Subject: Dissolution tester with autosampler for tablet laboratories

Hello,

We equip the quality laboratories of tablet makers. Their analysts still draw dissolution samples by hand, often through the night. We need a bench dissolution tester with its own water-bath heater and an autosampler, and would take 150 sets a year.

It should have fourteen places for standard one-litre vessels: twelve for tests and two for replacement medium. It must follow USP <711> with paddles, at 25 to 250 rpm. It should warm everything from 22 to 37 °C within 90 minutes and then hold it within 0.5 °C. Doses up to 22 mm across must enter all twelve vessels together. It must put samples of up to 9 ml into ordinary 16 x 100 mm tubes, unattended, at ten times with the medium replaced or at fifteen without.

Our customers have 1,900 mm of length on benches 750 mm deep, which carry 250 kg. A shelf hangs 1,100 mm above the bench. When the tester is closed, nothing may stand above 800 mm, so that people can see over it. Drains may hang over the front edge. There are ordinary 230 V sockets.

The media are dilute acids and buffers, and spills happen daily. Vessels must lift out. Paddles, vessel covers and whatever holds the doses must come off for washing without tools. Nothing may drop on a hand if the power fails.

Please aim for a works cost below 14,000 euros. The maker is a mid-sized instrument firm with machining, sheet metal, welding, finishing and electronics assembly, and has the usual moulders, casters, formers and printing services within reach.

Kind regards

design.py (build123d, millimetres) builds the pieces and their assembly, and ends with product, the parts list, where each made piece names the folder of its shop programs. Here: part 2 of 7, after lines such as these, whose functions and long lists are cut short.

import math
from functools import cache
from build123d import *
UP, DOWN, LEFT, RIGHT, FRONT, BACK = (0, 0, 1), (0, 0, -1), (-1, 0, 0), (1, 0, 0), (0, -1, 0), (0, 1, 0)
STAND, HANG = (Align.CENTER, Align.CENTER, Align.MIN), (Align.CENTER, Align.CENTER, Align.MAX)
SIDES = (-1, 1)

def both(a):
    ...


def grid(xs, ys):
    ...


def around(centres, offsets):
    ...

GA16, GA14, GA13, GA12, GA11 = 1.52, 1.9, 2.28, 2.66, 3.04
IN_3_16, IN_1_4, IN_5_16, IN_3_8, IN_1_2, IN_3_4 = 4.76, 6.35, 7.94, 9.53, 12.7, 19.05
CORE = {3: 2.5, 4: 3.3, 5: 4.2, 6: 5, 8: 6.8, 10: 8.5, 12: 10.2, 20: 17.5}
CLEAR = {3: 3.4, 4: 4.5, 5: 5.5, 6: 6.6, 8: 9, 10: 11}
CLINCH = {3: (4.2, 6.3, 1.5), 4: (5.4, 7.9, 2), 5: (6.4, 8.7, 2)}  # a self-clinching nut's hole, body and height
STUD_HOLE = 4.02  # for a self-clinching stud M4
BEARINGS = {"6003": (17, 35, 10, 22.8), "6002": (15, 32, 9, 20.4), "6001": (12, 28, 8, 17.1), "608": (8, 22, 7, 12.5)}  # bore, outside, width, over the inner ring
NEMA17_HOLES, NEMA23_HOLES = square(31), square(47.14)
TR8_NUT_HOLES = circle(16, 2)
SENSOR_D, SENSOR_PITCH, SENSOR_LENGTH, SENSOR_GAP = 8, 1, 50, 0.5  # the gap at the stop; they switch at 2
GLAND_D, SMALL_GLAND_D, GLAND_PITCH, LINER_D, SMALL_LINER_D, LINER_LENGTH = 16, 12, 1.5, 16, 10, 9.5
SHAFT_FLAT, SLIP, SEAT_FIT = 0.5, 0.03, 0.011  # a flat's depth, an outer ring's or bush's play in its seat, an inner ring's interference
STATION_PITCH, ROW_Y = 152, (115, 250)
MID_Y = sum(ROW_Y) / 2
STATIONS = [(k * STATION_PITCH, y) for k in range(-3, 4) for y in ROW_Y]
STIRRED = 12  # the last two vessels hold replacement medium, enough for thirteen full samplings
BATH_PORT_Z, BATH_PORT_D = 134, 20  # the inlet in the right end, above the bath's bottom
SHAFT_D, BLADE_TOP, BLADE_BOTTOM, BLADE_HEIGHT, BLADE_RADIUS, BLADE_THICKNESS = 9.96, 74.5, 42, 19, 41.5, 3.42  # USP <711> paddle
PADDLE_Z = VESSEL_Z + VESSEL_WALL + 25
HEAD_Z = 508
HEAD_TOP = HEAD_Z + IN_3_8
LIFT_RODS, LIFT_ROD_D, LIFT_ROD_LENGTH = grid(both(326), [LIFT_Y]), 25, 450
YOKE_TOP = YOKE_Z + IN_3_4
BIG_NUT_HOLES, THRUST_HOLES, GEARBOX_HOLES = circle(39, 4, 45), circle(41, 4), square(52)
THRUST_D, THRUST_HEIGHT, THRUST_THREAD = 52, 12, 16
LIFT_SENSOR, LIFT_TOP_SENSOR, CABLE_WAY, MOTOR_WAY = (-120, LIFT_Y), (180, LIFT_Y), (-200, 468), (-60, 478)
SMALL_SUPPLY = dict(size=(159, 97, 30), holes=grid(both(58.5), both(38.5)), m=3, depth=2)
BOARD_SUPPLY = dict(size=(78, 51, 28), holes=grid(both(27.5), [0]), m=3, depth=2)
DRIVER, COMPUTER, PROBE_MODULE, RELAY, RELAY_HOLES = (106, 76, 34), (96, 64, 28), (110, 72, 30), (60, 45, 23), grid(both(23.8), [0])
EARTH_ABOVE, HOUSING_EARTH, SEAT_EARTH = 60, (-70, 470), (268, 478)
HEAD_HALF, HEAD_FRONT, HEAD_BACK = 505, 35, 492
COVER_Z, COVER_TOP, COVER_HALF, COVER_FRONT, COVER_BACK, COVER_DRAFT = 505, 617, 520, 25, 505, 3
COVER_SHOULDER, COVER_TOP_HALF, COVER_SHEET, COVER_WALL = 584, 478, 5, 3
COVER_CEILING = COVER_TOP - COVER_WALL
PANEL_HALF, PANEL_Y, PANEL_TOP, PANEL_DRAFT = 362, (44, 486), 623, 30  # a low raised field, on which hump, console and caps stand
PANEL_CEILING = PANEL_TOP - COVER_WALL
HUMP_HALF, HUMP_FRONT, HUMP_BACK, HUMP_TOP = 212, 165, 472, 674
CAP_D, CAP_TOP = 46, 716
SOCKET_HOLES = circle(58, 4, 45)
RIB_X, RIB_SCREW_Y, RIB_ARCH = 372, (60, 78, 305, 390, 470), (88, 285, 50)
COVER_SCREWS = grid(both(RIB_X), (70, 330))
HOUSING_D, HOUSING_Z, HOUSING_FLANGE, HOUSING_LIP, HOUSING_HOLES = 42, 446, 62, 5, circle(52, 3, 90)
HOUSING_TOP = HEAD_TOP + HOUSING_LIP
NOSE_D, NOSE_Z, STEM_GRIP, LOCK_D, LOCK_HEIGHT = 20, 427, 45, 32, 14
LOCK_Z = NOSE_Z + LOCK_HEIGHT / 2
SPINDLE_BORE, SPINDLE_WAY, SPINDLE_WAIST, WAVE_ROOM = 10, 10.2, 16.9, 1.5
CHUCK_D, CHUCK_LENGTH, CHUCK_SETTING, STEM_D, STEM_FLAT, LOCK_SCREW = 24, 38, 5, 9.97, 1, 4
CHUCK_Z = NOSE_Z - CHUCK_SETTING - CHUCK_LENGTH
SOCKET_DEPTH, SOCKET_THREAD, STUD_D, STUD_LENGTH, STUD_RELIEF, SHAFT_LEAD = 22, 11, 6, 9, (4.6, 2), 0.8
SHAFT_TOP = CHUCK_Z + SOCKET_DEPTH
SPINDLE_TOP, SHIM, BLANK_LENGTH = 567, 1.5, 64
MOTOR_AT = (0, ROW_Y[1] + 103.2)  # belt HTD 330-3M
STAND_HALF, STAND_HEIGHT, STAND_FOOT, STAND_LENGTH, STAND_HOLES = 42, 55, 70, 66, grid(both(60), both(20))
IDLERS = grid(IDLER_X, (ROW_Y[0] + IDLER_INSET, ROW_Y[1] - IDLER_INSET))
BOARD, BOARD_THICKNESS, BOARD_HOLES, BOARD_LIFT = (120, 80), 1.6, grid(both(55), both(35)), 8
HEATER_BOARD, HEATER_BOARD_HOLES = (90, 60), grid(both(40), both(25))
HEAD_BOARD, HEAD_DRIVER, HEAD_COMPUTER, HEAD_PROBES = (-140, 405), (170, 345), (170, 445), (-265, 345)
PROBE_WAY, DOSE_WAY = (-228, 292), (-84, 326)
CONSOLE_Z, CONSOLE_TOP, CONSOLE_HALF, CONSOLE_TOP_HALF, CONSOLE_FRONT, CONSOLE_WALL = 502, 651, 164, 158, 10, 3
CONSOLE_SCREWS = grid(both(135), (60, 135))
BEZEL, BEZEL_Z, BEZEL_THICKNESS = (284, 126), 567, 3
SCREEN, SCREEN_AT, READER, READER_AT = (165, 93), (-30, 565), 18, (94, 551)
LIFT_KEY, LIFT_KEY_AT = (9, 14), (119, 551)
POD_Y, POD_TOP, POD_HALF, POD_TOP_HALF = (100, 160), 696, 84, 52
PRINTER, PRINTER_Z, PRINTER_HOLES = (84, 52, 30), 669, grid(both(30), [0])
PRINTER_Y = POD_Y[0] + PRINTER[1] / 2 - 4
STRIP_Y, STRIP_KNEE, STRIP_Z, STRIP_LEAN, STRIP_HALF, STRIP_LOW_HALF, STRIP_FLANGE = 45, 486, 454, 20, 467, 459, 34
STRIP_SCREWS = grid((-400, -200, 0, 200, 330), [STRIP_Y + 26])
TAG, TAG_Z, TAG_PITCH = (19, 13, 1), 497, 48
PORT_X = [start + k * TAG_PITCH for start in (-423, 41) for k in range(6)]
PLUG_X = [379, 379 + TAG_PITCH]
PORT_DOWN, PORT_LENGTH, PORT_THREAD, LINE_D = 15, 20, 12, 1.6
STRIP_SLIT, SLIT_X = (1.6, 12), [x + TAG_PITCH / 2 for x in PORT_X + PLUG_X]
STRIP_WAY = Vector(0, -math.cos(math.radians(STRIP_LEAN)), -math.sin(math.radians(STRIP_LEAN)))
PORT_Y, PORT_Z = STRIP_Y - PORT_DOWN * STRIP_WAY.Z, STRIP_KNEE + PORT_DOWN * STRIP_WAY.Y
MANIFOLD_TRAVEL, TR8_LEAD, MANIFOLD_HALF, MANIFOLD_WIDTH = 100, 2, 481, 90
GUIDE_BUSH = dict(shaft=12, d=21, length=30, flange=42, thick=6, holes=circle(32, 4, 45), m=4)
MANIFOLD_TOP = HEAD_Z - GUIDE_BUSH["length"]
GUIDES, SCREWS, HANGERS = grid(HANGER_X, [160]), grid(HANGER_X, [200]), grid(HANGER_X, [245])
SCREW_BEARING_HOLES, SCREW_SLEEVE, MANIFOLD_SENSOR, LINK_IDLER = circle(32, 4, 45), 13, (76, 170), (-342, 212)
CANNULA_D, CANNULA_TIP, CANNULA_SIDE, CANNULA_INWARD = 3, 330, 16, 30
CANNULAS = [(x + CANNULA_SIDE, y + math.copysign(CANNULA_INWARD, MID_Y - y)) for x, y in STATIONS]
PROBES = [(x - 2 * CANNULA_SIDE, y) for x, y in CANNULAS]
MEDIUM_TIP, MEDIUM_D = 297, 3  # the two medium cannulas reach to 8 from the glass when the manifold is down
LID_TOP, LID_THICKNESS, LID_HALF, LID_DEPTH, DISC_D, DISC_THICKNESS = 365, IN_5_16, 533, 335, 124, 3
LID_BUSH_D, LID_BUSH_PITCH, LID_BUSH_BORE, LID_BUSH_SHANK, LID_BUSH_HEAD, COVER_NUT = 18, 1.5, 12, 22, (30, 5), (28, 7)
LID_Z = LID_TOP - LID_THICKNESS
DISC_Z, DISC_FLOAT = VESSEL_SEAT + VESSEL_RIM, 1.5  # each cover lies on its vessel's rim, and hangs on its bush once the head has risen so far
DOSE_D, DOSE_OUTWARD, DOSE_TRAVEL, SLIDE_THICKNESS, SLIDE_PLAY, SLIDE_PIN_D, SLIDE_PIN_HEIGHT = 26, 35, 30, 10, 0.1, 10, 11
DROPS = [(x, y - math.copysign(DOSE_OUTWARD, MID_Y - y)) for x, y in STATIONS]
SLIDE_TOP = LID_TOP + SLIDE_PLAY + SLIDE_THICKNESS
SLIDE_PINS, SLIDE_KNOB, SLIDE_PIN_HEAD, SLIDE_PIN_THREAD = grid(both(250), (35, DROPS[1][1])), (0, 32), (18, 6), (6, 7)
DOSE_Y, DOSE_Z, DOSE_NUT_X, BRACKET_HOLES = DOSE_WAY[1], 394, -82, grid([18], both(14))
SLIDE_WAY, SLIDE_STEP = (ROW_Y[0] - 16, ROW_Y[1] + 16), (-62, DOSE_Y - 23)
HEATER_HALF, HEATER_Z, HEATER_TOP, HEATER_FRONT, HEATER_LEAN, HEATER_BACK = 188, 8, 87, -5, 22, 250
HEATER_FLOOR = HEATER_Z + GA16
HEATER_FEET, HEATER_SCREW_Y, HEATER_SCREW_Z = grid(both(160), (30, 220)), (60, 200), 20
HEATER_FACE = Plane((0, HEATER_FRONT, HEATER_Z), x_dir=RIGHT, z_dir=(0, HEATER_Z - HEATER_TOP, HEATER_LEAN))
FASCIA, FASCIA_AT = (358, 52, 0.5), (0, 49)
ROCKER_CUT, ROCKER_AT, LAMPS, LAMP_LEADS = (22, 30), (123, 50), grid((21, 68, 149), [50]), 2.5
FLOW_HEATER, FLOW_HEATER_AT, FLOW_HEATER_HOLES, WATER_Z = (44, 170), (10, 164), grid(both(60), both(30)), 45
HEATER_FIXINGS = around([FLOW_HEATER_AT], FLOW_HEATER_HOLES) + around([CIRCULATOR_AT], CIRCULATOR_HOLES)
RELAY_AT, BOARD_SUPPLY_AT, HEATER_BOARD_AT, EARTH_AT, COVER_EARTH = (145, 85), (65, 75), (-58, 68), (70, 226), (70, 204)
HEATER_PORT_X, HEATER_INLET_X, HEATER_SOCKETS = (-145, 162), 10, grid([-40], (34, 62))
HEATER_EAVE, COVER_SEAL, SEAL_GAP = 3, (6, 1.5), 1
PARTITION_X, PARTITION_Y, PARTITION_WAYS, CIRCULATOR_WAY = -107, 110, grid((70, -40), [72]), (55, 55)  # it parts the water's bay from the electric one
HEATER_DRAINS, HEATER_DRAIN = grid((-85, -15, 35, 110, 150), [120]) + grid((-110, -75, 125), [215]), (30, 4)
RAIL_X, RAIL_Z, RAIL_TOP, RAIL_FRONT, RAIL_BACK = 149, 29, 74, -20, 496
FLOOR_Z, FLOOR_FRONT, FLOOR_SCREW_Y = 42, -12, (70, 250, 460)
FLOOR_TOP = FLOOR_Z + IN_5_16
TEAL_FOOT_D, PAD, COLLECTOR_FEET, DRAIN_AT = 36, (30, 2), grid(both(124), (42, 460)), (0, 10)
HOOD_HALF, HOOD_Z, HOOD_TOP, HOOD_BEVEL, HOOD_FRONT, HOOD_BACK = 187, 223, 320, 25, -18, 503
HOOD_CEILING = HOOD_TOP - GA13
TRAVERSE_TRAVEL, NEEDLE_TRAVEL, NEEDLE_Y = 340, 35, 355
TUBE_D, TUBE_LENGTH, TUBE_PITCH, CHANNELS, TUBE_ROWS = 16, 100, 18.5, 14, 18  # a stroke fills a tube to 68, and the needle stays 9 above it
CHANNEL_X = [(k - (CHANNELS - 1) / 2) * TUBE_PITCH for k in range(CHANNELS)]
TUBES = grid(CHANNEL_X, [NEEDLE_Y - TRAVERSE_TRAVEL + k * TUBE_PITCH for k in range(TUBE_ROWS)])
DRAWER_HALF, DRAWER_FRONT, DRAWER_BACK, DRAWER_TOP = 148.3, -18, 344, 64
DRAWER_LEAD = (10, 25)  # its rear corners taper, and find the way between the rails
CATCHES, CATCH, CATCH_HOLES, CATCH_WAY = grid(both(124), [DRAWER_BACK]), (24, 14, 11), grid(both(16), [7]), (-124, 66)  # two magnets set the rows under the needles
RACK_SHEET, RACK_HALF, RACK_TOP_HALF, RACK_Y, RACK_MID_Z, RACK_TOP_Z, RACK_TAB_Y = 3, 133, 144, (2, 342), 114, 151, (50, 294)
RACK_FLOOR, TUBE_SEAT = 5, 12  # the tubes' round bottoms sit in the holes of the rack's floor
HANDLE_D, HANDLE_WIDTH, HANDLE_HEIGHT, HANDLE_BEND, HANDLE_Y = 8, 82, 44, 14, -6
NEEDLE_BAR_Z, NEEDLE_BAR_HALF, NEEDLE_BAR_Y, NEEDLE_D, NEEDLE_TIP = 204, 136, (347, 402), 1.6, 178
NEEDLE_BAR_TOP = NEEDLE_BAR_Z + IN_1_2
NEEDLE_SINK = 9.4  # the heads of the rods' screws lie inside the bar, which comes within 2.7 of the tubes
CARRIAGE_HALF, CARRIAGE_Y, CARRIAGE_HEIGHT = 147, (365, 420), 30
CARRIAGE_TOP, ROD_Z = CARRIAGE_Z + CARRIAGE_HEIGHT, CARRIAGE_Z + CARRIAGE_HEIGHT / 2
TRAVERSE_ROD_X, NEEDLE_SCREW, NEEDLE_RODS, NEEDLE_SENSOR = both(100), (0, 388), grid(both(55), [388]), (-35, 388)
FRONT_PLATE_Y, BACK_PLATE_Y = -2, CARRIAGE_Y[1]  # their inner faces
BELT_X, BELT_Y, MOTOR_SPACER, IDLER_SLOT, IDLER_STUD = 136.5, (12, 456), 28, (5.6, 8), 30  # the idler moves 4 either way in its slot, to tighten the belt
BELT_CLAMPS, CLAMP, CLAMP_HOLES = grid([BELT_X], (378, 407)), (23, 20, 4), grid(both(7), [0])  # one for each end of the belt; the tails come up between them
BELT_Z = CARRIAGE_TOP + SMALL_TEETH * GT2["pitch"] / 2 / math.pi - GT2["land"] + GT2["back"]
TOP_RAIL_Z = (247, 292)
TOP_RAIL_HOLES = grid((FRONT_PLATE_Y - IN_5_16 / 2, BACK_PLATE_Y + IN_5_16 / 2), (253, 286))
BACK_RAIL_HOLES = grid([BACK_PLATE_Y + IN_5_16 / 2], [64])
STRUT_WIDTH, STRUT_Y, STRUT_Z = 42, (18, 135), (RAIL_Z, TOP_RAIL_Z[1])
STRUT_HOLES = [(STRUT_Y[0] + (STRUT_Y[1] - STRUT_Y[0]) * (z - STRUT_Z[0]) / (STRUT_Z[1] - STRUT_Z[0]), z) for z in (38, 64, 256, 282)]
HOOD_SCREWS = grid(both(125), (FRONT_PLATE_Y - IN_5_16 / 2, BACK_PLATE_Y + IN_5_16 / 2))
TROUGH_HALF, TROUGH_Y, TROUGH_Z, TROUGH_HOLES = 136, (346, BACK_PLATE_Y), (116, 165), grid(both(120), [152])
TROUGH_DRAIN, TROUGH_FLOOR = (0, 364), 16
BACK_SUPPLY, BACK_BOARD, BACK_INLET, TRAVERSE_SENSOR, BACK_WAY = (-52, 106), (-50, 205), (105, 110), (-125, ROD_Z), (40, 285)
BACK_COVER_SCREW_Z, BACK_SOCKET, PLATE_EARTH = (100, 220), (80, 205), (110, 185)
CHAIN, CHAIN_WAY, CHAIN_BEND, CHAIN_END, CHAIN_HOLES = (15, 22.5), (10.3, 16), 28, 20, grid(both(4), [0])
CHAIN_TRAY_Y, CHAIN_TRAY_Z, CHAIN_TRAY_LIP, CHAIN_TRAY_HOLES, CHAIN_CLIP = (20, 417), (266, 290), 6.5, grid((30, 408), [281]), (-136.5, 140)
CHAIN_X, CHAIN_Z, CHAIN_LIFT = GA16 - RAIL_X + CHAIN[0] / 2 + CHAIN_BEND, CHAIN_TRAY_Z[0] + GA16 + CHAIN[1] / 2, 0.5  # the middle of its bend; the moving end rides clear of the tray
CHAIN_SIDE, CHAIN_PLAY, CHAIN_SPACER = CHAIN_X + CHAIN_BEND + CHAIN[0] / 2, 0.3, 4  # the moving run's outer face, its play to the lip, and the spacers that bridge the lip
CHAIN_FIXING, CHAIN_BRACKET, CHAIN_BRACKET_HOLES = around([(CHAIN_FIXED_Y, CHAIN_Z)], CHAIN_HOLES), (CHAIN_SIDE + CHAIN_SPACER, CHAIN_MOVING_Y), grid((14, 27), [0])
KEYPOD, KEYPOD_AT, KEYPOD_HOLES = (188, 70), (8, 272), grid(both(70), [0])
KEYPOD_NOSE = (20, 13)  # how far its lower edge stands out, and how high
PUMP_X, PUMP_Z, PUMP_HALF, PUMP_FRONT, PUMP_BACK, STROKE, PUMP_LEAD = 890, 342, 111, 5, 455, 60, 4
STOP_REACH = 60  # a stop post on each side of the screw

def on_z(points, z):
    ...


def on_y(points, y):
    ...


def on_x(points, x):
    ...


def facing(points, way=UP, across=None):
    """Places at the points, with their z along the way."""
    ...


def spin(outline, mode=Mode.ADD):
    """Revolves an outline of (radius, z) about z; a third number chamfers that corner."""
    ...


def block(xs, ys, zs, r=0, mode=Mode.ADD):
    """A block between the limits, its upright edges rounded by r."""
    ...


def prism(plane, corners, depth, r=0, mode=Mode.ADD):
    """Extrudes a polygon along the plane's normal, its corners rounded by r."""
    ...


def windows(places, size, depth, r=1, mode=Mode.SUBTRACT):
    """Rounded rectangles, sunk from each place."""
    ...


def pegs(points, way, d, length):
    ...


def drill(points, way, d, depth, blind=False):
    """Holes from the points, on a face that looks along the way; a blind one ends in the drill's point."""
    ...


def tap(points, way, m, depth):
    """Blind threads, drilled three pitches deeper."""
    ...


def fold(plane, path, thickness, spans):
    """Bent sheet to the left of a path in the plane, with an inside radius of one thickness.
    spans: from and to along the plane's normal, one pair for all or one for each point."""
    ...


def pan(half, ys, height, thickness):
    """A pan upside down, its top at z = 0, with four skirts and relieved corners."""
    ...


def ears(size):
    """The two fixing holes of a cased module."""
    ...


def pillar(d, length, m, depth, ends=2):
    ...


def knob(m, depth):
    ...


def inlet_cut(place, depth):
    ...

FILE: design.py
def bearing_cup(bearing, d, height, holes):
    """A cup that a plate closes at z = 0; its lip bears on the outer ring only."""
    _, outside, width, _ = BEARINGS[bearing]
    with BuildPart() as cup:
        spin([(outside / 2 - 2.5, -height), (d / 2, -height, 0.5), (d / 2, 0, 0.5), ((outside + SLIP) / 2, 0, 0.3), ((outside + SLIP) / 2, -width), (outside / 2 - 2.5, -width)])
        drill(on_z(holes, 0), UP, CLEAR[4], height)
    return cup.part


def make_thrust_cup():
    return bearing_cup("6001", THRUST_D, THRUST_HEIGHT, THRUST_HOLES)


def make_screw_cup():
    return bearing_cup("608", 42, 10, SCREW_BEARING_HOLES)


def make_rod_socket():
    top, seat = PANEL_CEILING - HEAD_TOP, YOKE_TOP + LIFT_ROD_LENGTH - HEAD_TOP
    with BuildPart() as socket:
        spin([(LIFT_ROD_D / 2 + 0.015, 0, 0.5), (35, 0, 0.5), (35, 10, 0.5), (21, 10), (21, top, 0.5), (10, top), (10, top - 16), (CORE[20] / 2, top - 16),
              (CORE[20] / 2, seat + 14), (CLEAR[8] / 2, seat + 14), (CLEAR[8] / 2, seat), (LIFT_ROD_D / 2 + 0.015, seat)])
        drill(on_z(SOCKET_HOLES, 0), DOWN, CLEAR[5], 10)
    return socket.part


def make_rod_cap():
    height = CAP_TOP - PANEL_TOP
    with BuildPart() as cap:
        spin([(0, -15), (10, -15, 1.6), (10, -4), (8, -4), (8, 0), (CAP_D / 2, 0), (CAP_D / 2, height), (0, height)])
        fillet(cap.edges().group_by(Axis.Z)[-1], 6)
    return cap.part


# Head

def make_head_plate():
    with BuildPart() as plate:
        block(both(HEAD_HALF), (HEAD_FRONT, HEAD_BACK), (0, IN_3_8), 12)
        windows(facing(on_z(IDLERS + [LINK_IDLER], IN_3_8)), (CLEAR[6] + 0.4, 20), IN_3_8, 3.4)
        modules = around([HEAD_DRIVER], ears(DRIVER)) + around([HEAD_COMPUTER], ears(COMPUTER)) + around([HEAD_PROBES], ears(PROBE_MODULE))
        for points, d in ((STATIONS, HOUSING_D + 0.3), (LIFT_RODS, LIFT_ROD_D + 1), ([CABLE_WAY, PROBE_WAY], GLAND_D), ([DOSE_WAY], SMALL_GLAND_D), (SCREWS[1:], 22.4), (SCREWS[:1], 18),
                          (around(STATIONS, HOUSING_HOLES) + STRIP_SCREWS + around(SCREWS[:1], SCREW_BEARING_HOLES), 4),
                          (around(LIFT_RODS, SOCKET_HOLES) + around([MOTOR_AT], STAND_HOLES), 5), (around([HEAD_BOARD], BOARD_HOLES) + modules, 3),
                          (GUIDES + HANGERS + grid(both(RIB_X), RIB_SCREW_Y), CLEAR[5]), (around(SCREWS[1:], NEMA17_HOLES), CLEAR[3]),
                          ([MANIFOLD_SENSOR], SENSOR_D)):
            drill(on_z(points, 0), DOWN, d, IN_3_8)
    return plate.part


def make_head_rib():
    """Arched over the belts"""
    height, (y0, y1, arch) = COVER_CEILING - HEAD_TOP, RIB_ARCH
    with BuildPart() as rib:
        prism(Plane.YZ.offset(-IN_3_8 / 2), [(42, 0), (y0, 0), (y0, arch), (y1, arch), (y1, 0), (482, 0), (482, 40), (360, height), (42, height)], IN_3_8, 3)
        tap(on_z(grid([0], RIB_SCREW_Y), 0), DOWN, 5, 13)
        tap([(0, y, height) for x, y in COVER_SCREWS if x > 0], UP, 4, 12)
    return rib.part


def make_spindle_housing():
    """The upper bearing stands on a shoulder; a wave washer preloads the lower one, and both outer rings are bonded so."""
    (_, upper, width, _), (_, lower, low_width, _) = BEARINGS["6002"], BEARINGS["6003"]
    low, seat, low_seat, bore = HOUSING_Z - HEAD_TOP, (upper + SLIP) / 2, (lower + SLIP) / 2, upper / 2 - 2
    with BuildPart() as housing:
        spin([(low_seat, low, 0.3), (HOUSING_D / 2, low, 1), (HOUSING_D / 2, 0), (HOUSING_FLANGE / 2, 0), (HOUSING_FLANGE / 2, HOUSING_LIP, 0.5), (seat, HOUSING_LIP, 0.3),
              (seat, HOUSING_LIP - width), (bore, HOUSING_LIP - width), (bore, low + low_width + WAVE_ROOM), (low_seat, low + low_width + WAVE_ROOM)])
        drill(on_z(HOUSING_HOLES, 0), DOWN, CLEAR[4], HOUSING_LIP)
    return housing.part


def make_spindle():
    """Hollow, with two short seats: the lower bearing slips over the upper seat and the waist."""
    (journal, _, width, _), (low_journal, _, low_width, _) = BEARINGS["6002"], BEARINGS["6003"]
    shoulder, seat_end, top = HOUSING_Z - NOSE_Z, HOUSING_TOP - NOSE_Z, SPINDLE_TOP - NOSE_Z
    seat, low_seat, end, waist, bore = (journal + SEAT_FIT) / 2, (low_journal + SEAT_FIT) / 2, journal / 2 - 0.01, SPINDLE_WAIST / 2, SPINDLE_BORE / 2
    with BuildPart() as spindle:
        spin([(bore, 0, 0.5), (NOSE_D / 2, 0, 0.5), (NOSE_D / 2, shoulder), (low_seat, shoulder), (low_seat, shoulder + low_width), (waist, shoulder + low_width + 1),
              (waist, seat_end - width), (seat, seat_end - width), (seat, seat_end), (end, seat_end + 1), (end, top, 1), (SPINDLE_WAY / 2, top), (SPINDLE_WAY / 2, STEM_GRIP), (bore, STEM_GRIP)])
        block(both(journal / 2), (journal / 2 - SHAFT_FLAT, journal), (seat_end + SHIM, top + 1), mode=Mode.SUBTRACT)  # the flat for the pulleys' screws
        drill([(0, NOSE_D / 2, LOCK_Z - NOSE_Z)], BACK, CLEAR[LOCK_SCREW], NOSE_D / 2)
    return spindle.part


def make_shaft_collar():
    """Its set screw passes the spindle's wall, and presses the chuck's stem against the far side of the bore."""
    with BuildPart() as collar:
        spin([(NOSE_D / 2 + 0.05, 0, 0.5), (LOCK_D / 2, 0, 1.5), (LOCK_D / 2, LOCK_HEIGHT, 1.5), (NOSE_D / 2 + 0.05, LOCK_HEIGHT, 0.5)])
        drill([(0, LOCK_D / 2, LOCK_Z - NOSE_Z)], BACK, LOCK_SCREW, LOCK_D / 2)
    return collar.part


def make_chuck():
    """The ends of the stem's flat limit the setting, and keep the chuck in while its screw is slack."""
    bore, stem, top, lock = SPINDLE_BORE / 2, STEM_D / 2, CHUCK_LENGTH + STEM_GRIP, LOCK_Z - CHUCK_Z
    with BuildPart() as chuck:
        spin([(0, 0), (CHUCK_D / 2, 0, 1), (CHUCK_D / 2, CHUCK_LENGTH, 1), (stem, CHUCK_LENGTH), (stem, top, 0.5), (0, top)])
        drill([(0, 0, 0)], DOWN, SPINDLE_BORE - 0.2, SOCKET_DEPTH)
        spin([(0, 0), (bore + 0.5, 0), (bore, 0.5), (bore, SOCKET_DEPTH - 0.5), (0, SOCKET_DEPTH - 0.5)], Mode.SUBTRACT)
        tap([(0, 0, SOCKET_DEPTH)], DOWN, STUD_D, SOCKET_THREAD)
        block(both(stem), (stem - STEM_FLAT, STEM_D), [lock + z for z in both(CHUCK_SETTING + LOCK_SCREW / 2)], mode=Mode.SUBTRACT)
    return chuck.part


def rod(d, length, bore=0):
    with BuildPart() as part:
        Cylinder(d / 2, length, align=STAND)
        if bore:
            Hole(bore / 2)
    return part.part


def studded_shaft(length):
    """length: up to the shoulder."""
    (neck, relief), top = STUD_RELIEF, length + STUD_LENGTH
    spin([(0, 0), (SHAFT_D / 2, 0), (SHAFT_D / 2, length, SHAFT_LEAD), (neck / 2, length), (neck / 2, length + relief), (STUD_D / 2, length + relief), (STUD_D / 2, top, 0.6), (0, top)])


def make_paddle_shaft():
    """Slotted for the blade."""
    with BuildPart() as shaft:
        studded_shaft(SHAFT_TOP - PADDLE_Z)
        Box(SHAFT_D + 2, BLADE_THICKNESS + 0.08, BLADE_HEIGHT, align=STAND, mode=Mode.SUBTRACT)
    return shaft.part


def make_paddle_blade():
    with BuildPart() as blade:
        with BuildSketch(Plane.XZ):
            with BuildLine():
                Line((-BLADE_BOTTOM / 2, 0), (BLADE_BOTTOM / 2, 0))
                RadiusArc((BLADE_BOTTOM / 2, 0), (BLADE_TOP / 2, BLADE_HEIGHT), -BLADE_RADIUS)
                Line((BLADE_TOP / 2, BLADE_HEIGHT), (-BLADE_TOP / 2, BLADE_HEIGHT))
                RadiusArc((-BLADE_TOP / 2, BLADE_HEIGHT), (-BLADE_BOTTOM / 2, 0), -BLADE_RADIUS)
            make_face()
        extrude(amount=BLADE_THICKNESS / 2, both=True)
    return blade.part


def make_blank_shaft():
    """Closes the lid's bush over a vessel that isn't stirred."""
    with BuildPart() as shaft:
        studded_shaft(BLANK_LENGTH)
    return shaft.part


def make_motor_stand():
    """For a NEMA 23 face; its slots tighten the belt"""
    with BuildPart() as stand:
        path = [(STAND_FOOT, GA12), (STAND_HALF, GA12), (STAND_HALF, STAND_HEIGHT), (-STAND_HALF, STAND_HEIGHT), (-STAND_HALF, GA12), (-STAND_FOOT, GA12)]
        fold(Plane.XZ, path, GA12, both(STAND_LENGTH / 2))
        drill([(0, 0, STAND_HEIGHT)], UP, 38.4, GA12)
        drill(on_z(NEMA23_HOLES, STAND_HEIGHT), UP, CLINCH[5][0], GA12)
        windows(facing(on_z(STAND_HOLES, GA12)), (CLEAR[5], 10), GA12, 2.7)
        drill(on_z(grid(both(STOP_REACH), [0]), 0), DOWN, CLEAR[6], GA12)  # in the pump, the stop screws pass here
    return stand.part


@cache
def cover_body(inset, below=0):
    """The head cover with its hump as a solid, less the inset all round, and carried on below its rim."""
    slope, z = math.tan(math.radians(COVER_DRAFT)), COVER_Z - below
    shoulder = COVER_HALF - (COVER_SHOULDER - COVER_Z) * slope
    with BuildPart() as body:
        with BuildSketch(Plane.XZ) as front:
            half = [(COVER_HALF + 40 * slope, COVER_Z - 40), (shoulder, COVER_SHOULDER), (COVER_TOP_HALF, COVER_TOP)]
            Polygon(*half, *[(-x, h) for x, h in half[::-1]], align=None)
            fillet(front.vertices().filter_by_position(Axis.Y, COVER_Z, COVER_TOP + 1), 14)
            if inset:
                offset(amount=-inset, kind=Kind.INTERSECTION)
        extrude(amount=-COVER_BACK - 20)
        lean = [(COVER_FRONT + inset + (h - COVER_Z) * slope, h) for h in (z, COVER_TOP + 10)]
        prism(Plane.YZ.offset(-600), lean + [(COVER_FRONT + COVER_BACK - y, h) for y, h in lean[::-1]], 1200, mode=Mode.INTERSECT)
        ends = body.faces().sort_by(Axis.Y)
        fillet([e for face in (ends[0], ends[-1]) for e in face.edges() if e.center().Z > z + 1], 8 - inset)
        with BuildSketch(Plane.XY.offset(COVER_TOP - inset)):
            with Locations((0, sum(PANEL_Y) / 2)):
                side = inset * math.tan(math.radians(45 - PANEL_DRAFT / 2))
                RectangleRounded(2 * (PANEL_HALF - side), PANEL_Y[1] - PANEL_Y[0] - 2 * side, 16 - side)
        extrude(amount=PANEL_TOP - COVER_TOP, taper=PANEL_DRAFT)
        fillet(body.edges().group_by(Axis.Z)[-1], 6 - inset)
        fillet(body.faces().filter_by(Plane.XY).sort_by(Axis.Z)[-2].inner_wires()[0].edges(), 3 + inset)
        with BuildSketch(Plane.XY.offset(PANEL_TOP - inset)):
            with Locations((0, (HUMP_FRONT + HUMP_BACK) / 2)):
                RectangleRounded(2 * (HUMP_HALF - inset), HUMP_BACK - HUMP_FRONT - 2 * inset, 24 - inset)
        extrude(amount=HUMP_TOP - PANEL_TOP, taper=6)
        fillet(body.edges().group_by(Axis.Z)[-1], 12 - inset)
        fillet(body.faces().filter_by(Plane.XY).sort_by(Axis.Z)[-2].inner_wires()[0].edges(), 4 + inset)
    return body.part


def make_head_cover():
    with BuildPart() as cover:
        add(cover_body(0))
        add(cover_body(COVER_WALL, 1), mode=Mode.SUBTRACT)
        drill(on_z(COVER_SCREWS, COVER_TOP + 1), UP, CLEAR[4], COVER_WALL + 2)
        for points, d in ((LIFT_RODS, 21), (CONSOLE_SCREWS, CLEAR[3]), ([(0, 75)], 24)):
            drill(on_z(points, PANEL_TOP + 1), UP, d, COVER_WALL + 2)
    return cover.part


def make_console():
    def shell(inset, mode):
        with BuildSketch(Plane.XZ.offset(-CONSOLE_FRONT - inset)) as outline:
            half = [(CONSOLE_HALF - inset, CONSOLE_Z + inset), (CONSOLE_TOP_HALF - inset, CONSOLE_TOP - inset)]
            Polygon(*half, *[(-x, z) for x, z in half[::-1]], align=None)
            fillet(outline.vertices().group_by(Axis.Y)[-1], 16 - inset)
        extrude(outline.sketch, HUMP_FRONT + 20 - CONSOLE_FRONT, dir=BACK, mode=mode)

    with BuildPart() as console:
        shell(0, Mode.ADD)
        fillet(console.faces().sort_by(Axis.Y)[0].edges().filter_by_position(Axis.Z, CONSOLE_Z + 1, CONSOLE_TOP + 1), 5)
        pod = [(POD_HALF, CONSOLE_TOP - 1), (POD_TOP_HALF, POD_TOP)]
        prism(Plane.XZ.offset(-POD_Y[1]), pod + [(-x, z) for x, z in pod[::-1]], POD_Y[1] - POD_Y[0])
        shell(CONSOLE_WALL, Mode.SUBTRACT)
        room = [(POD_HALF - 4, CONSOLE_TOP - 4), (POD_HALF - 14, PRINTER_Z - 4)]
        prism(Plane.XZ.offset(CONSOLE_WALL - POD_Y[1]), room + [(-x, z) for x, z in room[::-1]], POD_Y[1] - POD_Y[0] - 2 * CONSOLE_WALL, mode=Mode.SUBTRACT)
        block(both(PRINTER[0] / 2 + 0.4), (POD_Y[0] - 1, PRINTER_Y + PRINTER[1] / 2 + 0.4), (PRINTER_Z, POD_TOP + 1), mode=Mode.SUBTRACT)
        drill(on_z(around([(0, PRINTER_Y)], PRINTER_HOLES), PRINTER_Z), UP, CLEAR[3], 5)
        drill([(0, PRINTER_Y, PRINTER_Z)], UP, 10, 5)
        pegs(on_z(CONSOLE_SCREWS, COVER_TOP), UP, 10, CONSOLE_TOP - COVER_TOP - 2)
        add(cover_body(0), mode=Mode.SUBTRACT)
        block(both(CONSOLE_HALF + 1), (COVER_FRONT, HUMP_BACK), (CONSOLE_Z - 1, COVER_Z + 1), mode=Mode.SUBTRACT)
        drill(on_z(CONSOLE_SCREWS, PANEL_TOP), DOWN, 2.3, 14)
        windows(facing(on_y([SCREEN_AT], CONSOLE_FRONT), FRONT), (SCREEN[0] + 12, SCREEN[1] + 12), CONSOLE_WALL + 1)
        windows(facing(on_y([READER_AT], CONSOLE_FRONT), FRONT), (READER + 10, READER + 10), CONSOLE_WALL + 1)
        windows(facing(on_y([LIFT_KEY_AT], CONSOLE_FRONT), FRONT), [side + 5 for side in LIFT_KEY], CONSOLE_WALL + 1)
    return console.part


def make_bezel():
    with BuildPart() as bezel:
        block(both(BEZEL[0] / 2), both(BEZEL[1] / 2), (0, BEZEL_THICKNESS), 9)
        windows([Pos(SCREEN_AT[0], SCREEN_AT[1] - BEZEL_Z, BEZEL_THICKNESS)], (SCREEN[0] + 0.6, SCREEN[1] + 0.6), BEZEL_THICKNESS)
        windows([Pos(READER_AT[0], READER_AT[1] - BEZEL_Z, BEZEL_THICKNESS)], (READER + 0.6, READER + 0.6), BEZEL_THICKNESS, 2)
        windows([Pos(LIFT_KEY_AT[0], LIFT_KEY_AT[1] - BEZEL_Z, BEZEL_THICKNESS)], LIFT_KEY, BEZEL_THICKNESS, 0.5)
    return bezel.part


def make_strip():
    lip = STRIP_Y + (STRIP_KNEE - STRIP_Z) * math.tan(math.radians(STRIP_LEAN))
    with BuildPart() as strip:
        fold(Plane.YZ, [(STRIP_Y + STRIP_FLANGE, HEAD_Z), (STRIP_Y, HEAD_Z), (STRIP_Y, STRIP_KNEE), (lip, STRIP_Z)], GA16, [both(STRIP_HALF)] * 3 + [both(STRIP_LOW_HALF)])
        drill(on_z(STRIP_SCREWS, HEAD_Z), UP, CLEAR[4], GA16)
        windows(facing(on_z(grid(both(RIB_X), [RIB_SCREW_Y[0] + 10]), HEAD_Z)), (12, 32), GA16)
        drill([(x, PORT_Y, PORT_Z) for x in PORT_X + PLUG_X], STRIP_WAY, 8.4, GA16)
        windows(facing([(x, lip, STRIP_Z) for x in SLIT_X], STRIP_WAY), (STRIP_SLIT[0], 2 * STRIP_SLIT[1]), GA16, 0.7)
    return strip.part


def port_thread():
    return [(4, -10, 0.8), (4, -2), (3.2, -2), (3.2, 0)]


def make_sample_port():
    with BuildPart() as port:
        spin([(1.6, -10), *port_thread(), (7.5, 0), (7.5, 4), (5.5, PORT_LENGTH), (1.6, PORT_LENGTH)])
        tap([(0, 0, PORT_LENGTH)], UP, 6, PORT_THREAD + 1)
    return port.part


def make_port_plug():
    with BuildPart() as plug:
        spin([(0, -10), *port_thread(), (8, 0), (8, 4, 1.5), (0, 4)])
    return plug.part


def make_tag():
    with BuildPart() as tag:
        block(both(TAG[0] / 2), both(TAG[1] / 2), (0, TAG[2]), 3)
    return tag.part


# Manifold, lid plate and dose slide

def make_manifold_bar():
    with BuildPart() as bar:
        block(both(MANIFOLD_HALF), (MID_Y - MANIFOLD_WIDTH / 2, MID_Y + MANIFOLD_WIDTH / 2), (-IN_1_4, 0), 6)
        for points, d in ((CANNULAS + PROBES, 6), (GUIDES, 14), (around(GUIDES, GUIDE_BUSH["holes"]), 4), (SCREWS, 10.6), (around(SCREWS, TR8_NUT_HOLES), 3)):
            drill(on_z(points, 0), UP, d, IN_1_4)
        windows(facing(on_z(grid((-STATION_PITCH * 2, -STATION_PITCH, 0, STATION_PITCH, STATION_PITCH * 2), [MID_Y]), 0)), (80, 36), IN_1_4, 12)
    return bar.part


def make_cannula():
    return rod(CANNULA_D, MANIFOLD_TOP + 3 - CANNULA_TIP, 2)


def make_medium_cannula():
    return rod(CANNULA_D, MANIFOLD_TOP + 3 - MEDIUM_TIP, 2)


def make_lid_post():
    return pillar(20, HEAD_Z - LID_TOP, 5, 14)


def dose_bracket_holes(x):
    """The feet of both brackets point to the left."""
    return [(x - dx, DOSE_Y + dy) for dx, dy in BRACKET_HOLES]

def make_lid_plate():
    with BuildPart() as lid:
        block(both(LID_HALF), (MID_Y - LID_DEPTH / 2, MID_Y + LID_DEPTH / 2), (0, LID_THICKNESS), 12)
        for points, d in ((STATIONS, LID_BUSH_D + 0.7), (DROPS, DOSE_D), (CANNULAS + PROBES, 4.5), (GUIDES + HANGERS, CLEAR[5]), (SCREWS, 9),
                          (SLIDE_PINS, SLIDE_PIN_THREAD[0]), (dose_bracket_holes(0), 4)):
            drill(on_z(points, 0), DOWN, d, LID_THICKNESS)
    return lid.part


def make_vessel_cover():
    with BuildPart() as disc:
        Cylinder(DISC_D / 2, DISC_THICKNESS, align=STAND)
        for points, d in (([(0, 0)], LID_BUSH_SHANK + 0.6), ([(0, -DOSE_OUTWARD)], DOSE_D), (grid(both(CANNULA_SIDE), [CANNULA_INWARD]), 4.5)):
            drill(on_z(points, 0), DOWN, d, DISC_THICKNESS)
    return disc.part


def make_lid_bush():
    """Its shoulder meets the lid plate at z = 0, and its cover floats on the shank. Undone by the fingers, it lets the cover off for washing. The knurl is"""
    (head, height), bore, seat, top = LID_BUSH_HEAD, LID_BUSH_BORE / 2, DISC_Z - DISC_FLOAT - LID_Z, LID_THICKNESS + COVER_NUT[1]
    with BuildPart() as bush:
        spin([(bore, seat - height, 1), (head / 2, seat - height, 0.5), (head / 2, seat), (LID_BUSH_SHANK / 2, seat), (LID_BUSH_SHANK / 2, 0), (LID_BUSH_D / 2, 0), (LID_BUSH_D / 2, top, 1), (bore, top, 0.5)])
    return bush.part


def make_cover_nut():
    """Finger-tight on the lid plate. The knurl is"""
    d, height = COVER_NUT
    with BuildPart() as part:
        spin([(LID_BUSH_D / 2, 0), (d / 2, 0, 0.5), (d / 2, height, 1), (LID_BUSH_D / 2, height)])
    return part.part


def make_dose_slide():
    """Its pockets lie one stroke short of the drop holes. It is a fork: with its pins and two thumb screws undone, it draws out to the left for washing"""
    with BuildPart() as slide:
        block(both(LID_HALF), (MID_Y - LID_DEPTH / 2, MID_Y + LID_DEPTH / 2), (0, SLIDE_THICKNESS), 12)
        block((-MANIFOLD_HALF - 3 - DOSE_TRAVEL, LID_HALF + 20), SLIDE_WAY, (0, SLIDE_THICKNESS), 8, Mode.SUBTRACT)
        block((SLIDE_STEP[0], LID_HALF + 20), (SLIDE_STEP[1], DOSE_Y + 60), (0, SLIDE_THICKNESS), 8, Mode.SUBTRACT)  # it passes the motor
        fillet([e for e in slide.edges().filter_by(Axis.Z).group_by(Axis.X)[-1] if e.center().Y > SLIDE_WAY[0] - 1], 8)
        drill([(x - DOSE_TRAVEL, y, 0) for x, y in DROPS[:STIRRED]], DOWN, DOSE_D - 1, SLIDE_THICKNESS)
        with BuildSketch():
            for x, y in SLIDE_PINS:  # the rear slots guide; the front ones leave room for the sheet to grow
                with Locations((x - DOSE_TRAVEL / 2, y)):
                    SlotOverall(DOSE_TRAVEL + SLIDE_PIN_D, SLIDE_PIN_D + (0.4 if y > MID_Y else 2))
        extrude(amount=SLIDE_THICKNESS, mode=Mode.SUBTRACT)
        drill(on_z(dose_bracket_holes(DOSE_NUT_X), 0), DOWN, 4, SLIDE_THICKNESS)
        drill(on_z([SLIDE_KNOB], 0), DOWN, 5, SLIDE_THICKNESS)
    return slide.part


def make_slide_knob():
    return knob(5, 11)


def make_slide_pin():
    """Screwed in by the fingers. The knurl is"""
    (head, height), (m, length) = SLIDE_PIN_HEAD, SLIDE_PIN_THREAD
    top, neck = SLIDE_PIN_HEIGHT + height, m / 2 - 0.7
    with BuildPart() as pin:
        spin([(0, -length), (m / 2, -length, 0.6), (m / 2, -2), (neck, -2), (neck, 0), (SLIDE_PIN_D / 2, 0), (SLIDE_PIN_D / 2, SLIDE_PIN_HEIGHT), (head / 2, SLIDE_PIN_HEIGHT), (head / 2, top, 0.5), (0, top)])
    return pin.part


def angle_bracket(axis, above, bore, holes, d):
    with BuildPart() as bracket:
        fold(Plane.XZ, [(0, axis + above), (0, 0), (28, 0)], GA11, both(21))
        drill([(0, 0, axis)], LEFT, bore, GA11)
        drill([(0, y, axis + z) for y, z in holes], LEFT, d, GA11)
        drill(on_z(BRACKET_HOLES, 0), DOWN, CLEAR[4], GA11)
    return bracket.part


def make_dose_motor_bracket():
    """For a NEMA 17 face"""
    return angle_bracket(DOSE_Z - LID_TOP, 21, 22.4, NEMA17_HOLES, CLEAR[3])


def make_dose_nut_bracket():
    return angle_bracket(DOSE_Z - SLIDE_TOP, 13, 10.6, TR8_NUT_HOLES, 3)


# Heater

def face_points(plane, points, lift=0):
    return [plane.from_local_coords((x, y, lift)) for x, y in points]


def heater_front_cuts(plane, lift, depth, room=0):
    windows([Location(plane) * Pos(*ROCKER_AT, lift)], [side + room for side in ROCKER_CUT], depth, 0.5)
    drill(face_points(plane, LAMPS, lift), plane.z_dir, 5.1, depth)


def make_heater_base():
    inner, top = HEATER_HALF - GA16, HEATER_TOP - GA16 - SEAL_GAP
    lean = HEATER_LEAN * (top - HEATER_Z) / (HEATER_TOP - HEATER_Z)
    with BuildPart() as base:
        fold(Plane.YZ, [(HEATER_FRONT + lean, top), (HEATER_FRONT, HEATER_Z), (HEATER_BACK, HEATER_Z), (HEATER_BACK, top)], GA16, both(inner - 0.3))
        for side in SIDES:  # reliefs beside the side flanges
            block((side * (inner - 5), side * HEATER_HALF), (HEATER_FRONT + 20, HEATER_BACK - 15), (HEATER_Z - 1, HEATER_FLOOR + 1), mode=Mode.SUBTRACT)
        fold(Plane.XZ, [(-inner, HEATER_Z + 20), (-inner, HEATER_Z), (inner, HEATER_Z), (inner, HEATER_Z + 20)], GA16, (18 - HEATER_BACK, -23 - HEATER_FRONT))
        for side in SIDES:
            drill(on_x(grid(HEATER_SCREW_Y, [HEATER_SCREW_Z]), side * inner), (side, 0, 0), CLINCH[3][0], GA16)
        heater_front_cuts(HEATER_FACE, 0, GA16)
        for points, d in ((HEATER_FIXINGS + around([HEATER_BOARD_AT], HEATER_BOARD_HOLES), CLINCH[3][0]), (around([RELAY_AT], RELAY_HOLES), CLINCH[4][0]),
                          (around([BOARD_SUPPLY_AT], BOARD_SUPPLY["holes"]), CLEAR[3]), ([EARTH_AT], STUD_HOLE)):
            drill(on_z(points, HEATER_Z), DOWN, d, GA16)
        drill(on_y(grid(HEATER_PORT_X, [WATER_Z]), HEATER_BACK), BACK, BATH_PORT_D + 0.5, GA16)
        drill(on_y(HEATER_SOCKETS, HEATER_BACK), BACK, 12.3, GA16)
        windows(facing(on_z(HEATER_DRAINS, HEATER_FLOOR)), HEATER_DRAIN, GA16, 1.9)
        inlet_cut(facing(on_y([(HEATER_INLET_X, WATER_Z + 3)], HEATER_BACK), BACK)[0], GA16)
        windows(facing(on_y(grid([*range(-110, -59, 10), *range(50, 121, 10)], [WATER_Z + 5]), HEATER_BACK), BACK), (3, 40), GA16, 1.4)
    return base.part


def make_heater_partition():
    """Welded to the base all along its foot and ends"""
    end, top = HEATER_HALF - 2 * GA16, HEATER_TOP - GA16 - SEAL_GAP
    with BuildPart() as wall:
        fold(Plane.XY, [(PARTITION_X, HEATER_FRONT), (PARTITION_X, PARTITION_Y), (end, PARTITION_Y)], GA16, (HEATER_FLOOR, top))
        with Locations(Location(HEATER_FACE) * Pos(PARTITION_X, 0, -GA16)):
            Box(10, 200, 40, align=STAND, mode=Mode.SUBTRACT)
        prism(Plane.YZ.offset(PARTITION_X - 5), [(HEATER_FRONT, HEATER_FLOOR), (HEATER_FRONT + 6, HEATER_FLOOR), (HEATER_FRONT, HEATER_FLOOR + 6)], 10, mode=Mode.SUBTRACT)  # clear of the base's bends
        prism(Plane.XZ.offset(-PARTITION_Y - 5), [(end, HEATER_FLOOR), (end - 2, HEATER_FLOOR), (end, HEATER_FLOOR + 2)], 10, mode=Mode.SUBTRACT)
        drill(on_y(PARTITION_WAYS, PARTITION_Y), FRONT, 16, GA16)
        drill(on_x([CIRCULATOR_WAY], PARTITION_X), RIGHT, 16, GA16)
    return wall.part


def make_heater_cover():
    """Its eaves shed a spill past the walls."""
    with BuildPart() as cover:
        low, high = (-HEATER_BACK - HEATER_EAVE, -HEATER_FRONT), (-HEATER_BACK - HEATER_EAVE, HEATER_EAVE - HEATER_FRONT - HEATER_LEAN)
        fold(Plane.XZ, [(HEATER_HALF, HEATER_Z), (HEATER_HALF, HEATER_TOP), (-HEATER_HALF, HEATER_TOP), (-HEATER_HALF, HEATER_Z)], GA16, [low, high, high, low])
        for side in SIDES:
            drill(on_x(grid(HEATER_SCREW_Y, [HEATER_SCREW_Z]), side * HEATER_HALF), (side, 0, 0), CLEAR[3], GA16)
        drill(on_z([COVER_EARTH], HEATER_TOP), UP, STUD_HOLE, GA16)
    return cover.part


def make_heater_fascia():
    with BuildPart() as fascia:
        windows([Pos(*FASCIA_AT, FASCIA[2])], FASCIA, FASCIA[2], 12, Mode.ADD)
        heater_front_cuts(Plane.XY, FASCIA[2], FASCIA[2], 2)
    return fascia.part


# Sample collector

def make_base_rail():
    with BuildPart() as rail:
        prism(Plane.YZ.offset(-IN_3_4 / 2), [(RAIL_FRONT, RAIL_Z), (RAIL_BACK, RAIL_Z), (RAIL_BACK, RAIL_TOP), (RAIL_FRONT + 10, RAIL_TOP), (RAIL_FRONT, RAIL_TOP - 10)], IN_3_4, 2)
        drill(on_x(grid(FLOOR_SCREW_Y, [FLOOR_Z + IN_5_16 / 2]) + BACK_RAIL_HOLES, IN_3_4 / 2), RIGHT, CLEAR[4], IN_3_4)
        drill(on_x(STRUT_HOLES[:2], IN_3_4 / 2), RIGHT, 5, IN_3_4)
    return rail.part


def make_top_rail():
    """The right one carries the belt's motor and idler, the left one the chain's tray."""
    with BuildPart() as rail:
        prism(Plane.YZ.offset(-IN_3_4 / 2), [(-13, TOP_RAIL_Z[0]), (482, TOP_RAIL_Z[0]), (482, TOP_RAIL_Z[1]), (-13, TOP_RAIL_Z[1])], IN_3_4, 2)
        drill(on_x(TOP_RAIL_HOLES, IN_3_4 / 2), RIGHT, CLEAR[4], IN_3_4)
        drill(on_x(STRUT_HOLES[2:], IN_3_4 / 2), RIGHT, 5, IN_3_4)
        drill(on_x(around([(BELT_Y[1], BELT_Z)], NEMA17_HOLES), IN_3_4 / 2), RIGHT, CLEAR[3], IN_3_4)
        with BuildSketch(Plane.YZ) as slot:
            with Locations((BELT_Y[0], BELT_Z)):
                SlotCenterToCenter(IDLER_SLOT[1], IDLER_SLOT[0])
        extrude(slot.sketch, IN_3_4 / 2, both=True, mode=Mode.SUBTRACT)
        tap(on_x(CHAIN_TRAY_HOLES, IN_3_4 / 2), RIGHT, 4, 10)
        tap(on_x(CHAIN_FIXING, IN_3_4 / 2), RIGHT, 3, 8)
    return rail.part


def make_chain_tray():
    """Its wall and lip guide the chain, and the carriage passes under it"""
    wall, lip, (floor, top) = -RAIL_X, CHAIN_SIDE + CHAIN_PLAY + GA16, CHAIN_TRAY_Z
    with BuildPart() as tray:
        fold(Plane.XZ, [(wall, top), (wall, floor), (lip, floor), (lip, floor + CHAIN_TRAY_LIP)], GA16, (-CHAIN_TRAY_Y[1], -CHAIN_TRAY_Y[0]))
        drill(on_x(CHAIN_TRAY_HOLES, wall), LEFT, CLEAR[4], GA16)
        drill(on_x(CHAIN_FIXING, wall), LEFT, CLEAR[3], GA16)
    return tray.part


def make_chain_bracket():
    """It stands on the carriage, and holds the chain's moving end"""
    middle = CHAIN_Z + CHAIN_LIFT - CARRIAGE_TOP
    with BuildPart() as bracket:
        fold(Plane.XZ, [(0, middle + 5), (0, 0), (33, 0)], GA11, both(7.5))
        drill([(0, y, middle + z) for y, z in CHAIN_HOLES], LEFT, 3, GA11)
        drill(on_z(CHAIN_BRACKET_HOLES, 0), DOWN, CLEAR[3], GA11)
    return bracket.part


def make_strut():
    with BuildPart() as strut:
        corners = [(STRUT_Y[end] + side * STRUT_WIDTH / 2, STRUT_Z[end]) for end, side in ((0, -1), (0, 1), (1, 1), (1, -1))]
        prism(Plane.YZ.offset(-IN_3_8 / 2), corners, IN_3_8, 4)
        drill(on_x(STRUT_HOLES, IN_3_8 / 2), RIGHT, CLEAR[5], IN_3_8)
    return strut.part


def edge_taps(half, points, m=4):
    for side in SIDES:
        tap(on_x(points, side * half), (side, 0, 0), m, 3 * m)


def make_collector_floor():
    with BuildPart() as floor:
        block(both(RAIL_X), (FLOOR_FRONT, RAIL_BACK), (0, IN_5_16), 2)
        windows(facing([(0, 212, IN_5_16)]), (200, 340), IN_5_16, 20)
        edge_taps(RAIL_X, grid(FLOOR_SCREW_Y, [IN_5_16 / 2]))
        drill(on_z(COLLECTOR_FEET + [DRAIN_AT], 0), DOWN, 6, IN_5_16)
        drill(on_z(around(CATCHES, CATCH_HOLES), 0), DOWN, 3, IN_5_16)
    return floor.part


def make_collector_foot():
    return pillar(TEAL_FOOT_D, FLOOR_Z - PAD[1], 6, 12, ends=1)


def make_pump_foot():
    return pillar(TEAL_FOOT_D, PUMP_Z - HOOD_TOP - PAD[1], 6, 12, ends=1)


def cross_plate(y, low):
    """An upright plate between the rails, from y backward; it carries the rods and the hood."""
    middle = y + IN_5_16 / 2
    block(both(RAIL_X), (y, y + IN_5_16), (low, HOOD_CEILING))
    edge_taps(RAIL_X, [p for p in TOP_RAIL_HOLES + BACK_RAIL_HOLES if abs(p[0] - middle) < 1])
    tap(on_z([p for p in HOOD_SCREWS if abs(p[1] - middle) < 1], HOOD_CEILING), UP, 4, 10)
    drill(on_y(grid(TRAVERSE_ROD_X, [ROD_Z]), y), FRONT, CLEAR[5], IN_5_16)


def make_front_plate():
    with BuildPart() as plate:
        cross_plate(FRONT_PLATE_Y - IN_5_16, HOOD_Z + 12)
        drill(on_y([KEYPOD_AT], FRONT_PLATE_Y), BACK, LINER_D + 0.5, IN_5_16)
    return plate.part


def make_back_plate():
    with BuildPart() as plate:
        cross_plate(BACK_PLATE_Y, FLOOR_TOP)
        edge_taps(RAIL_X, grid([BACK_PLATE_Y + IN_5_16 / 2], BACK_COVER_SCREW_Z))
        windows(facing(on_y([(BELT_X + 10, BELT_Z)], BACK_PLATE_Y), FRONT), (36, 20), IN_5_16, 3)
        for points, d in ((TROUGH_HOLES, CLEAR[4]), (around([BACK_BOARD], BOARD_HOLES), 3), ([PLATE_EARTH], 4), ([TRAVERSE_SENSOR], SENSOR_D), ([BACK_WAY], LINER_D + 0.5),
                          ([CATCH_WAY], SMALL_LINER_D + 0.2)):
            drill(on_y(points, BACK_PLATE_Y), FRONT, d, IN_5_16)
    return plate.part


def make_back_cover():
    y0, y1, half = BACK_PLATE_Y - 3, RAIL_BACK + 2, RAIL_X + GA16
    with BuildPart() as cover:
        fold(Plane.XY, [(half, y0), (half, y1), (-half, y1), (-half, y0)], GA16, (FLOOR_Z, TOP_RAIL_Z[0] - 2))
        for side in SIDES:
            block((side * (RAIL_X - 4), side * (half + 1)), (y0 - 1, y1 + 1), (FLOOR_Z - 1, RAIL_TOP + 1), mode=Mode.SUBTRACT)
            drill(on_x(grid([BACK_PLATE_Y + IN_5_16 / 2], BACK_COVER_SCREW_Z), side * half), (side, 0, 0), CLEAR[4], GA16)
            windows(facing(on_x(grid((445, 457, 469, 481), [125]), side * half), (side, 0, 0)), (4, 60), GA16, 1.9)
        inlet_cut(facing(on_y([BACK_INLET], y1), BACK)[0], GA16)
        windows(facing(on_y(grid(range(-110, 41, 12), [200]), y1), BACK), (4, 60), GA16, 1.9)
        drill(on_y(around([BACK_SUPPLY], SMALL_SUPPLY["holes"]), y1), BACK, CLEAR[3], GA16)
        drill(on_y([(BACK_INLET[0], BACK_INLET[1] + EARTH_ABOVE)], y1), BACK, STUD_HOLE, GA16)
        drill(on_y([BACK_SOCKET], y1), BACK, 12.3, GA16)
    return cover.part


def bevelled(half, low, eave, top):
    """The section of a cover with two bevels, from its right foot to its left."""
    side = [(half, low), (half, eave), (half - top + eave, top)]
    return side + [(-x, z) for x, z in side[::-1]]


def make_hood():
    with BuildPart() as hood:
        fold(Plane.XZ, bevelled(HOOD_HALF, HOOD_Z, HOOD_TOP - HOOD_BEVEL, HOOD_TOP), GA13, (GA13 - HOOD_BACK, -HOOD_FRONT - GA13))
        drill(on_z(HOOD_SCREWS, HOOD_TOP), UP, CLEAR[4], GA13)
    return hood.part


def hood_end():
    prism(Plane.XZ, bevelled(HOOD_HALF, HOOD_Z, HOOD_TOP - HOOD_BEVEL, HOOD_TOP), GA13, 2 * GA13)


def make_hood_front():
    with BuildPart() as front:
        hood_end()
        drill(on_y(around([KEYPOD_AT], KEYPOD_HOLES), 0), BACK, CLEAR[3], GA13)
        drill(on_y([KEYPOD_AT], 0), BACK, 16, GA13)
    return front.part


def make_hood_back():
    with BuildPart() as back:
        hood_end()
    return back.part


def keypod_face():
    (out, high), half = KEYPOD_NOSE, KEYPOD[1] / 2
    return Plane((0, -(out + 4) / 2, high / 2), x_dir=RIGHT, z_dir=(0, high - 2 * half, out - 4))


def make_keypad_pod():
    (out, high), half = KEYPOD_NOSE, KEYPOD[1] / 2
    with BuildPart() as pod:
        prism(Plane.YZ.offset(-KEYPOD[0] / 2), [(0, -half), (0, half), (-4, half), (-out, high - half), (-8, -half)], KEYPOD[0])
        fillet([e for e in pod.edges() if e.center().Y < -0.1 and abs(e.center().X) > 1], 2.5)
        prism(Plane.YZ.offset(3 - KEYPOD[0] / 2), [(0, 3 - half), (0, half - 3), (-2, half - 3), (3 - out, high - half + 1), (-7, 3 - half)], KEYPOD[0] - 6, mode=Mode.SUBTRACT)
        pegs(on_y(KEYPOD_HOLES, 0), FRONT, 8, 11)
        drill(on_y(KEYPOD_HOLES, 0), BACK, 2.3, 9)
        windows([Location(keypod_face()) * Pos(0, -6)], (14, 5), 5)
    return pod.part


def make_carriage():
    """Milled from the solid"""
    with BuildPart() as carriage:
        block(both(CARRIAGE_HALF), CARRIAGE_Y, (0, CARRIAGE_HEIGHT), 3)
        drill(on_y(grid(TRAVERSE_ROD_X, [CARRIAGE_HEIGHT / 2]), CARRIAGE_Y[0]), FRONT, 19 + SLIP, CARRIAGE_Y[1] - CARRIAGE_Y[0])
        for points, d, depth in ((NEEDLE_RODS, 15 + SLIP, CARRIAGE_HEIGHT), ([NEEDLE_SCREW], 8.6, CARRIAGE_HEIGHT), ([NEEDLE_SCREW], 22.3, 2.5),
                                 (around([NEEDLE_SCREW], NEMA17_HOLES), CLEAR[3], CARRIAGE_HEIGHT), ([NEEDLE_SENSOR], SENSOR_D, CARRIAGE_HEIGHT)):
            drill(on_z(points, CARRIAGE_HEIGHT), UP, d, depth)
        tap(on_z(around(BELT_CLAMPS, CLAMP_HOLES) + around([CHAIN_BRACKET], CHAIN_BRACKET_HOLES), CARRIAGE_HEIGHT), UP, 3, 8)
    return carriage.part


def make_stop_sleeve():
    length = CARRIAGE_Y[0] - TRAVERSE_TRAVEL - FRONT_PLATE_Y
    with BuildPart() as sleeve:
        spin([(5.1, 0), (11, 0, 0.5), (11, length, 0.5), (5.1, length)])
    return sleeve.part


def make_needle_bar():
    with BuildPart() as bar:
        block(both(NEEDLE_BAR_HALF), NEEDLE_BAR_Y, (0, IN_1_2), 3)
        for points, d in ((grid(CHANNEL_X, [NEEDLE_Y]), 6), ([NEEDLE_SCREW], 9), (around([NEEDLE_SCREW], TR8_NUT_HOLES), 3)):
            drill(on_z(points, 0), DOWN, d, IN_1_2)
        with Locations(*facing(on_z(NEEDLE_RODS, 0), DOWN)):
            CounterSinkHole(CLEAR[4] / 2, NEEDLE_SINK / 2, counter_sink_angle=90)
    return bar.part


def make_needle():
    return rod(NEEDLE_D, NEEDLE_BAR_TOP - 4 - NEEDLE_TIP, 1)


def make_rinse_trough():
    height = TROUGH_Z[1] - TROUGH_Z[0]
    with BuildPart() as trough:
        block(both(TROUGH_HALF), TROUGH_Y, (0, height), 3)
        block(both(TROUGH_HALF - 4), (TROUGH_Y[0] + 3.5, TROUGH_Y[1] - 22), (TROUGH_FLOOR, height), 7, Mode.SUBTRACT)
        drill(on_z([TROUGH_DRAIN], 0), DOWN, 8, TROUGH_FLOOR)
        tap([(x, TROUGH_Y[1], z - TROUGH_Z[0]) for x, z in TROUGH_HOLES], BACK, 4, 14)
    return trough.part


def make_rack_tray():
    """Steel, for the magnets."""
    inset, length = DRAWER_LEAD
    with BuildPart() as tray:
        pan(DRAWER_HALF, (DRAWER_FRONT, DRAWER_BACK), DRAWER_TOP - FLOOR_TOP, GA16)
        for side in SIDES:
            narrow, wide, y = side * (DRAWER_HALF - inset), side * DRAWER_HALF, DRAWER_BACK - 5 - length
            block((narrow, 2 * wide), (y - 7, DRAWER_BACK + 1), (-DRAWER_TOP, 0), mode=Mode.SUBTRACT)
            prism(Plane.XY.offset(-GA16), [(narrow, y - 5), (wide, y - 5), (wide, y), (narrow, y + length)], GA16)
        drill(on_z(grid(both(HANDLE_WIDTH / 2), [HANDLE_Y]), 0), UP, CLEAR[4], GA16)
        windows(facing(on_z(grid(both(RACK_HALF + RACK_SHEET / 2), RACK_TAB_Y), 0)), (RACK_SHEET + 0.6, 20.6), GA16, 0.2)
    return tray.part


def make_handle():
    half = HANDLE_WIDTH / 2
    with BuildPart() as handle:
        with BuildLine(Plane.XZ):
            FilletPolyline((-half, 0), (-half, HANDLE_HEIGHT), (half, HANDLE_HEIGHT), (half, 0), radius=HANDLE_BEND)
        with BuildSketch():
            with Locations((-half, 0)):
                Circle(HANDLE_D / 2)
        sweep()
        tap(on_z(grid(both(half), [0]), 0), DOWN, 4, 11)
    return handle.part


def rack_plate(half, thickness=RACK_SHEET, hole=TUBE_D + 0.6):
    with BuildPart() as plate:
        block(both(half), RACK_Y, (0, thickness), 2)
        drill(on_z(TUBES, 0), DOWN, hole, thickness)
    return plate.part


def make_rack_floor():
    return rack_plate(RACK_HALF, RACK_FLOOR, TUBE_SEAT)


def make_rack_top():
    return rack_plate(RACK_TOP_HALF)


def make_rack_shelf():
    return rack_plate(RACK_HALF)


def make_rack_side():
    """Its two tabs stand in the tray's slots."""
    with BuildPart() as side:
        block(both(RACK_SHEET / 2), RACK_Y, (0, RACK_TOP_Z - DRAWER_TOP))
        for y in RACK_TAB_Y:
            block(both(RACK_SHEET / 2), (y - 10, y + 10), (-4, 0))
    return side.part
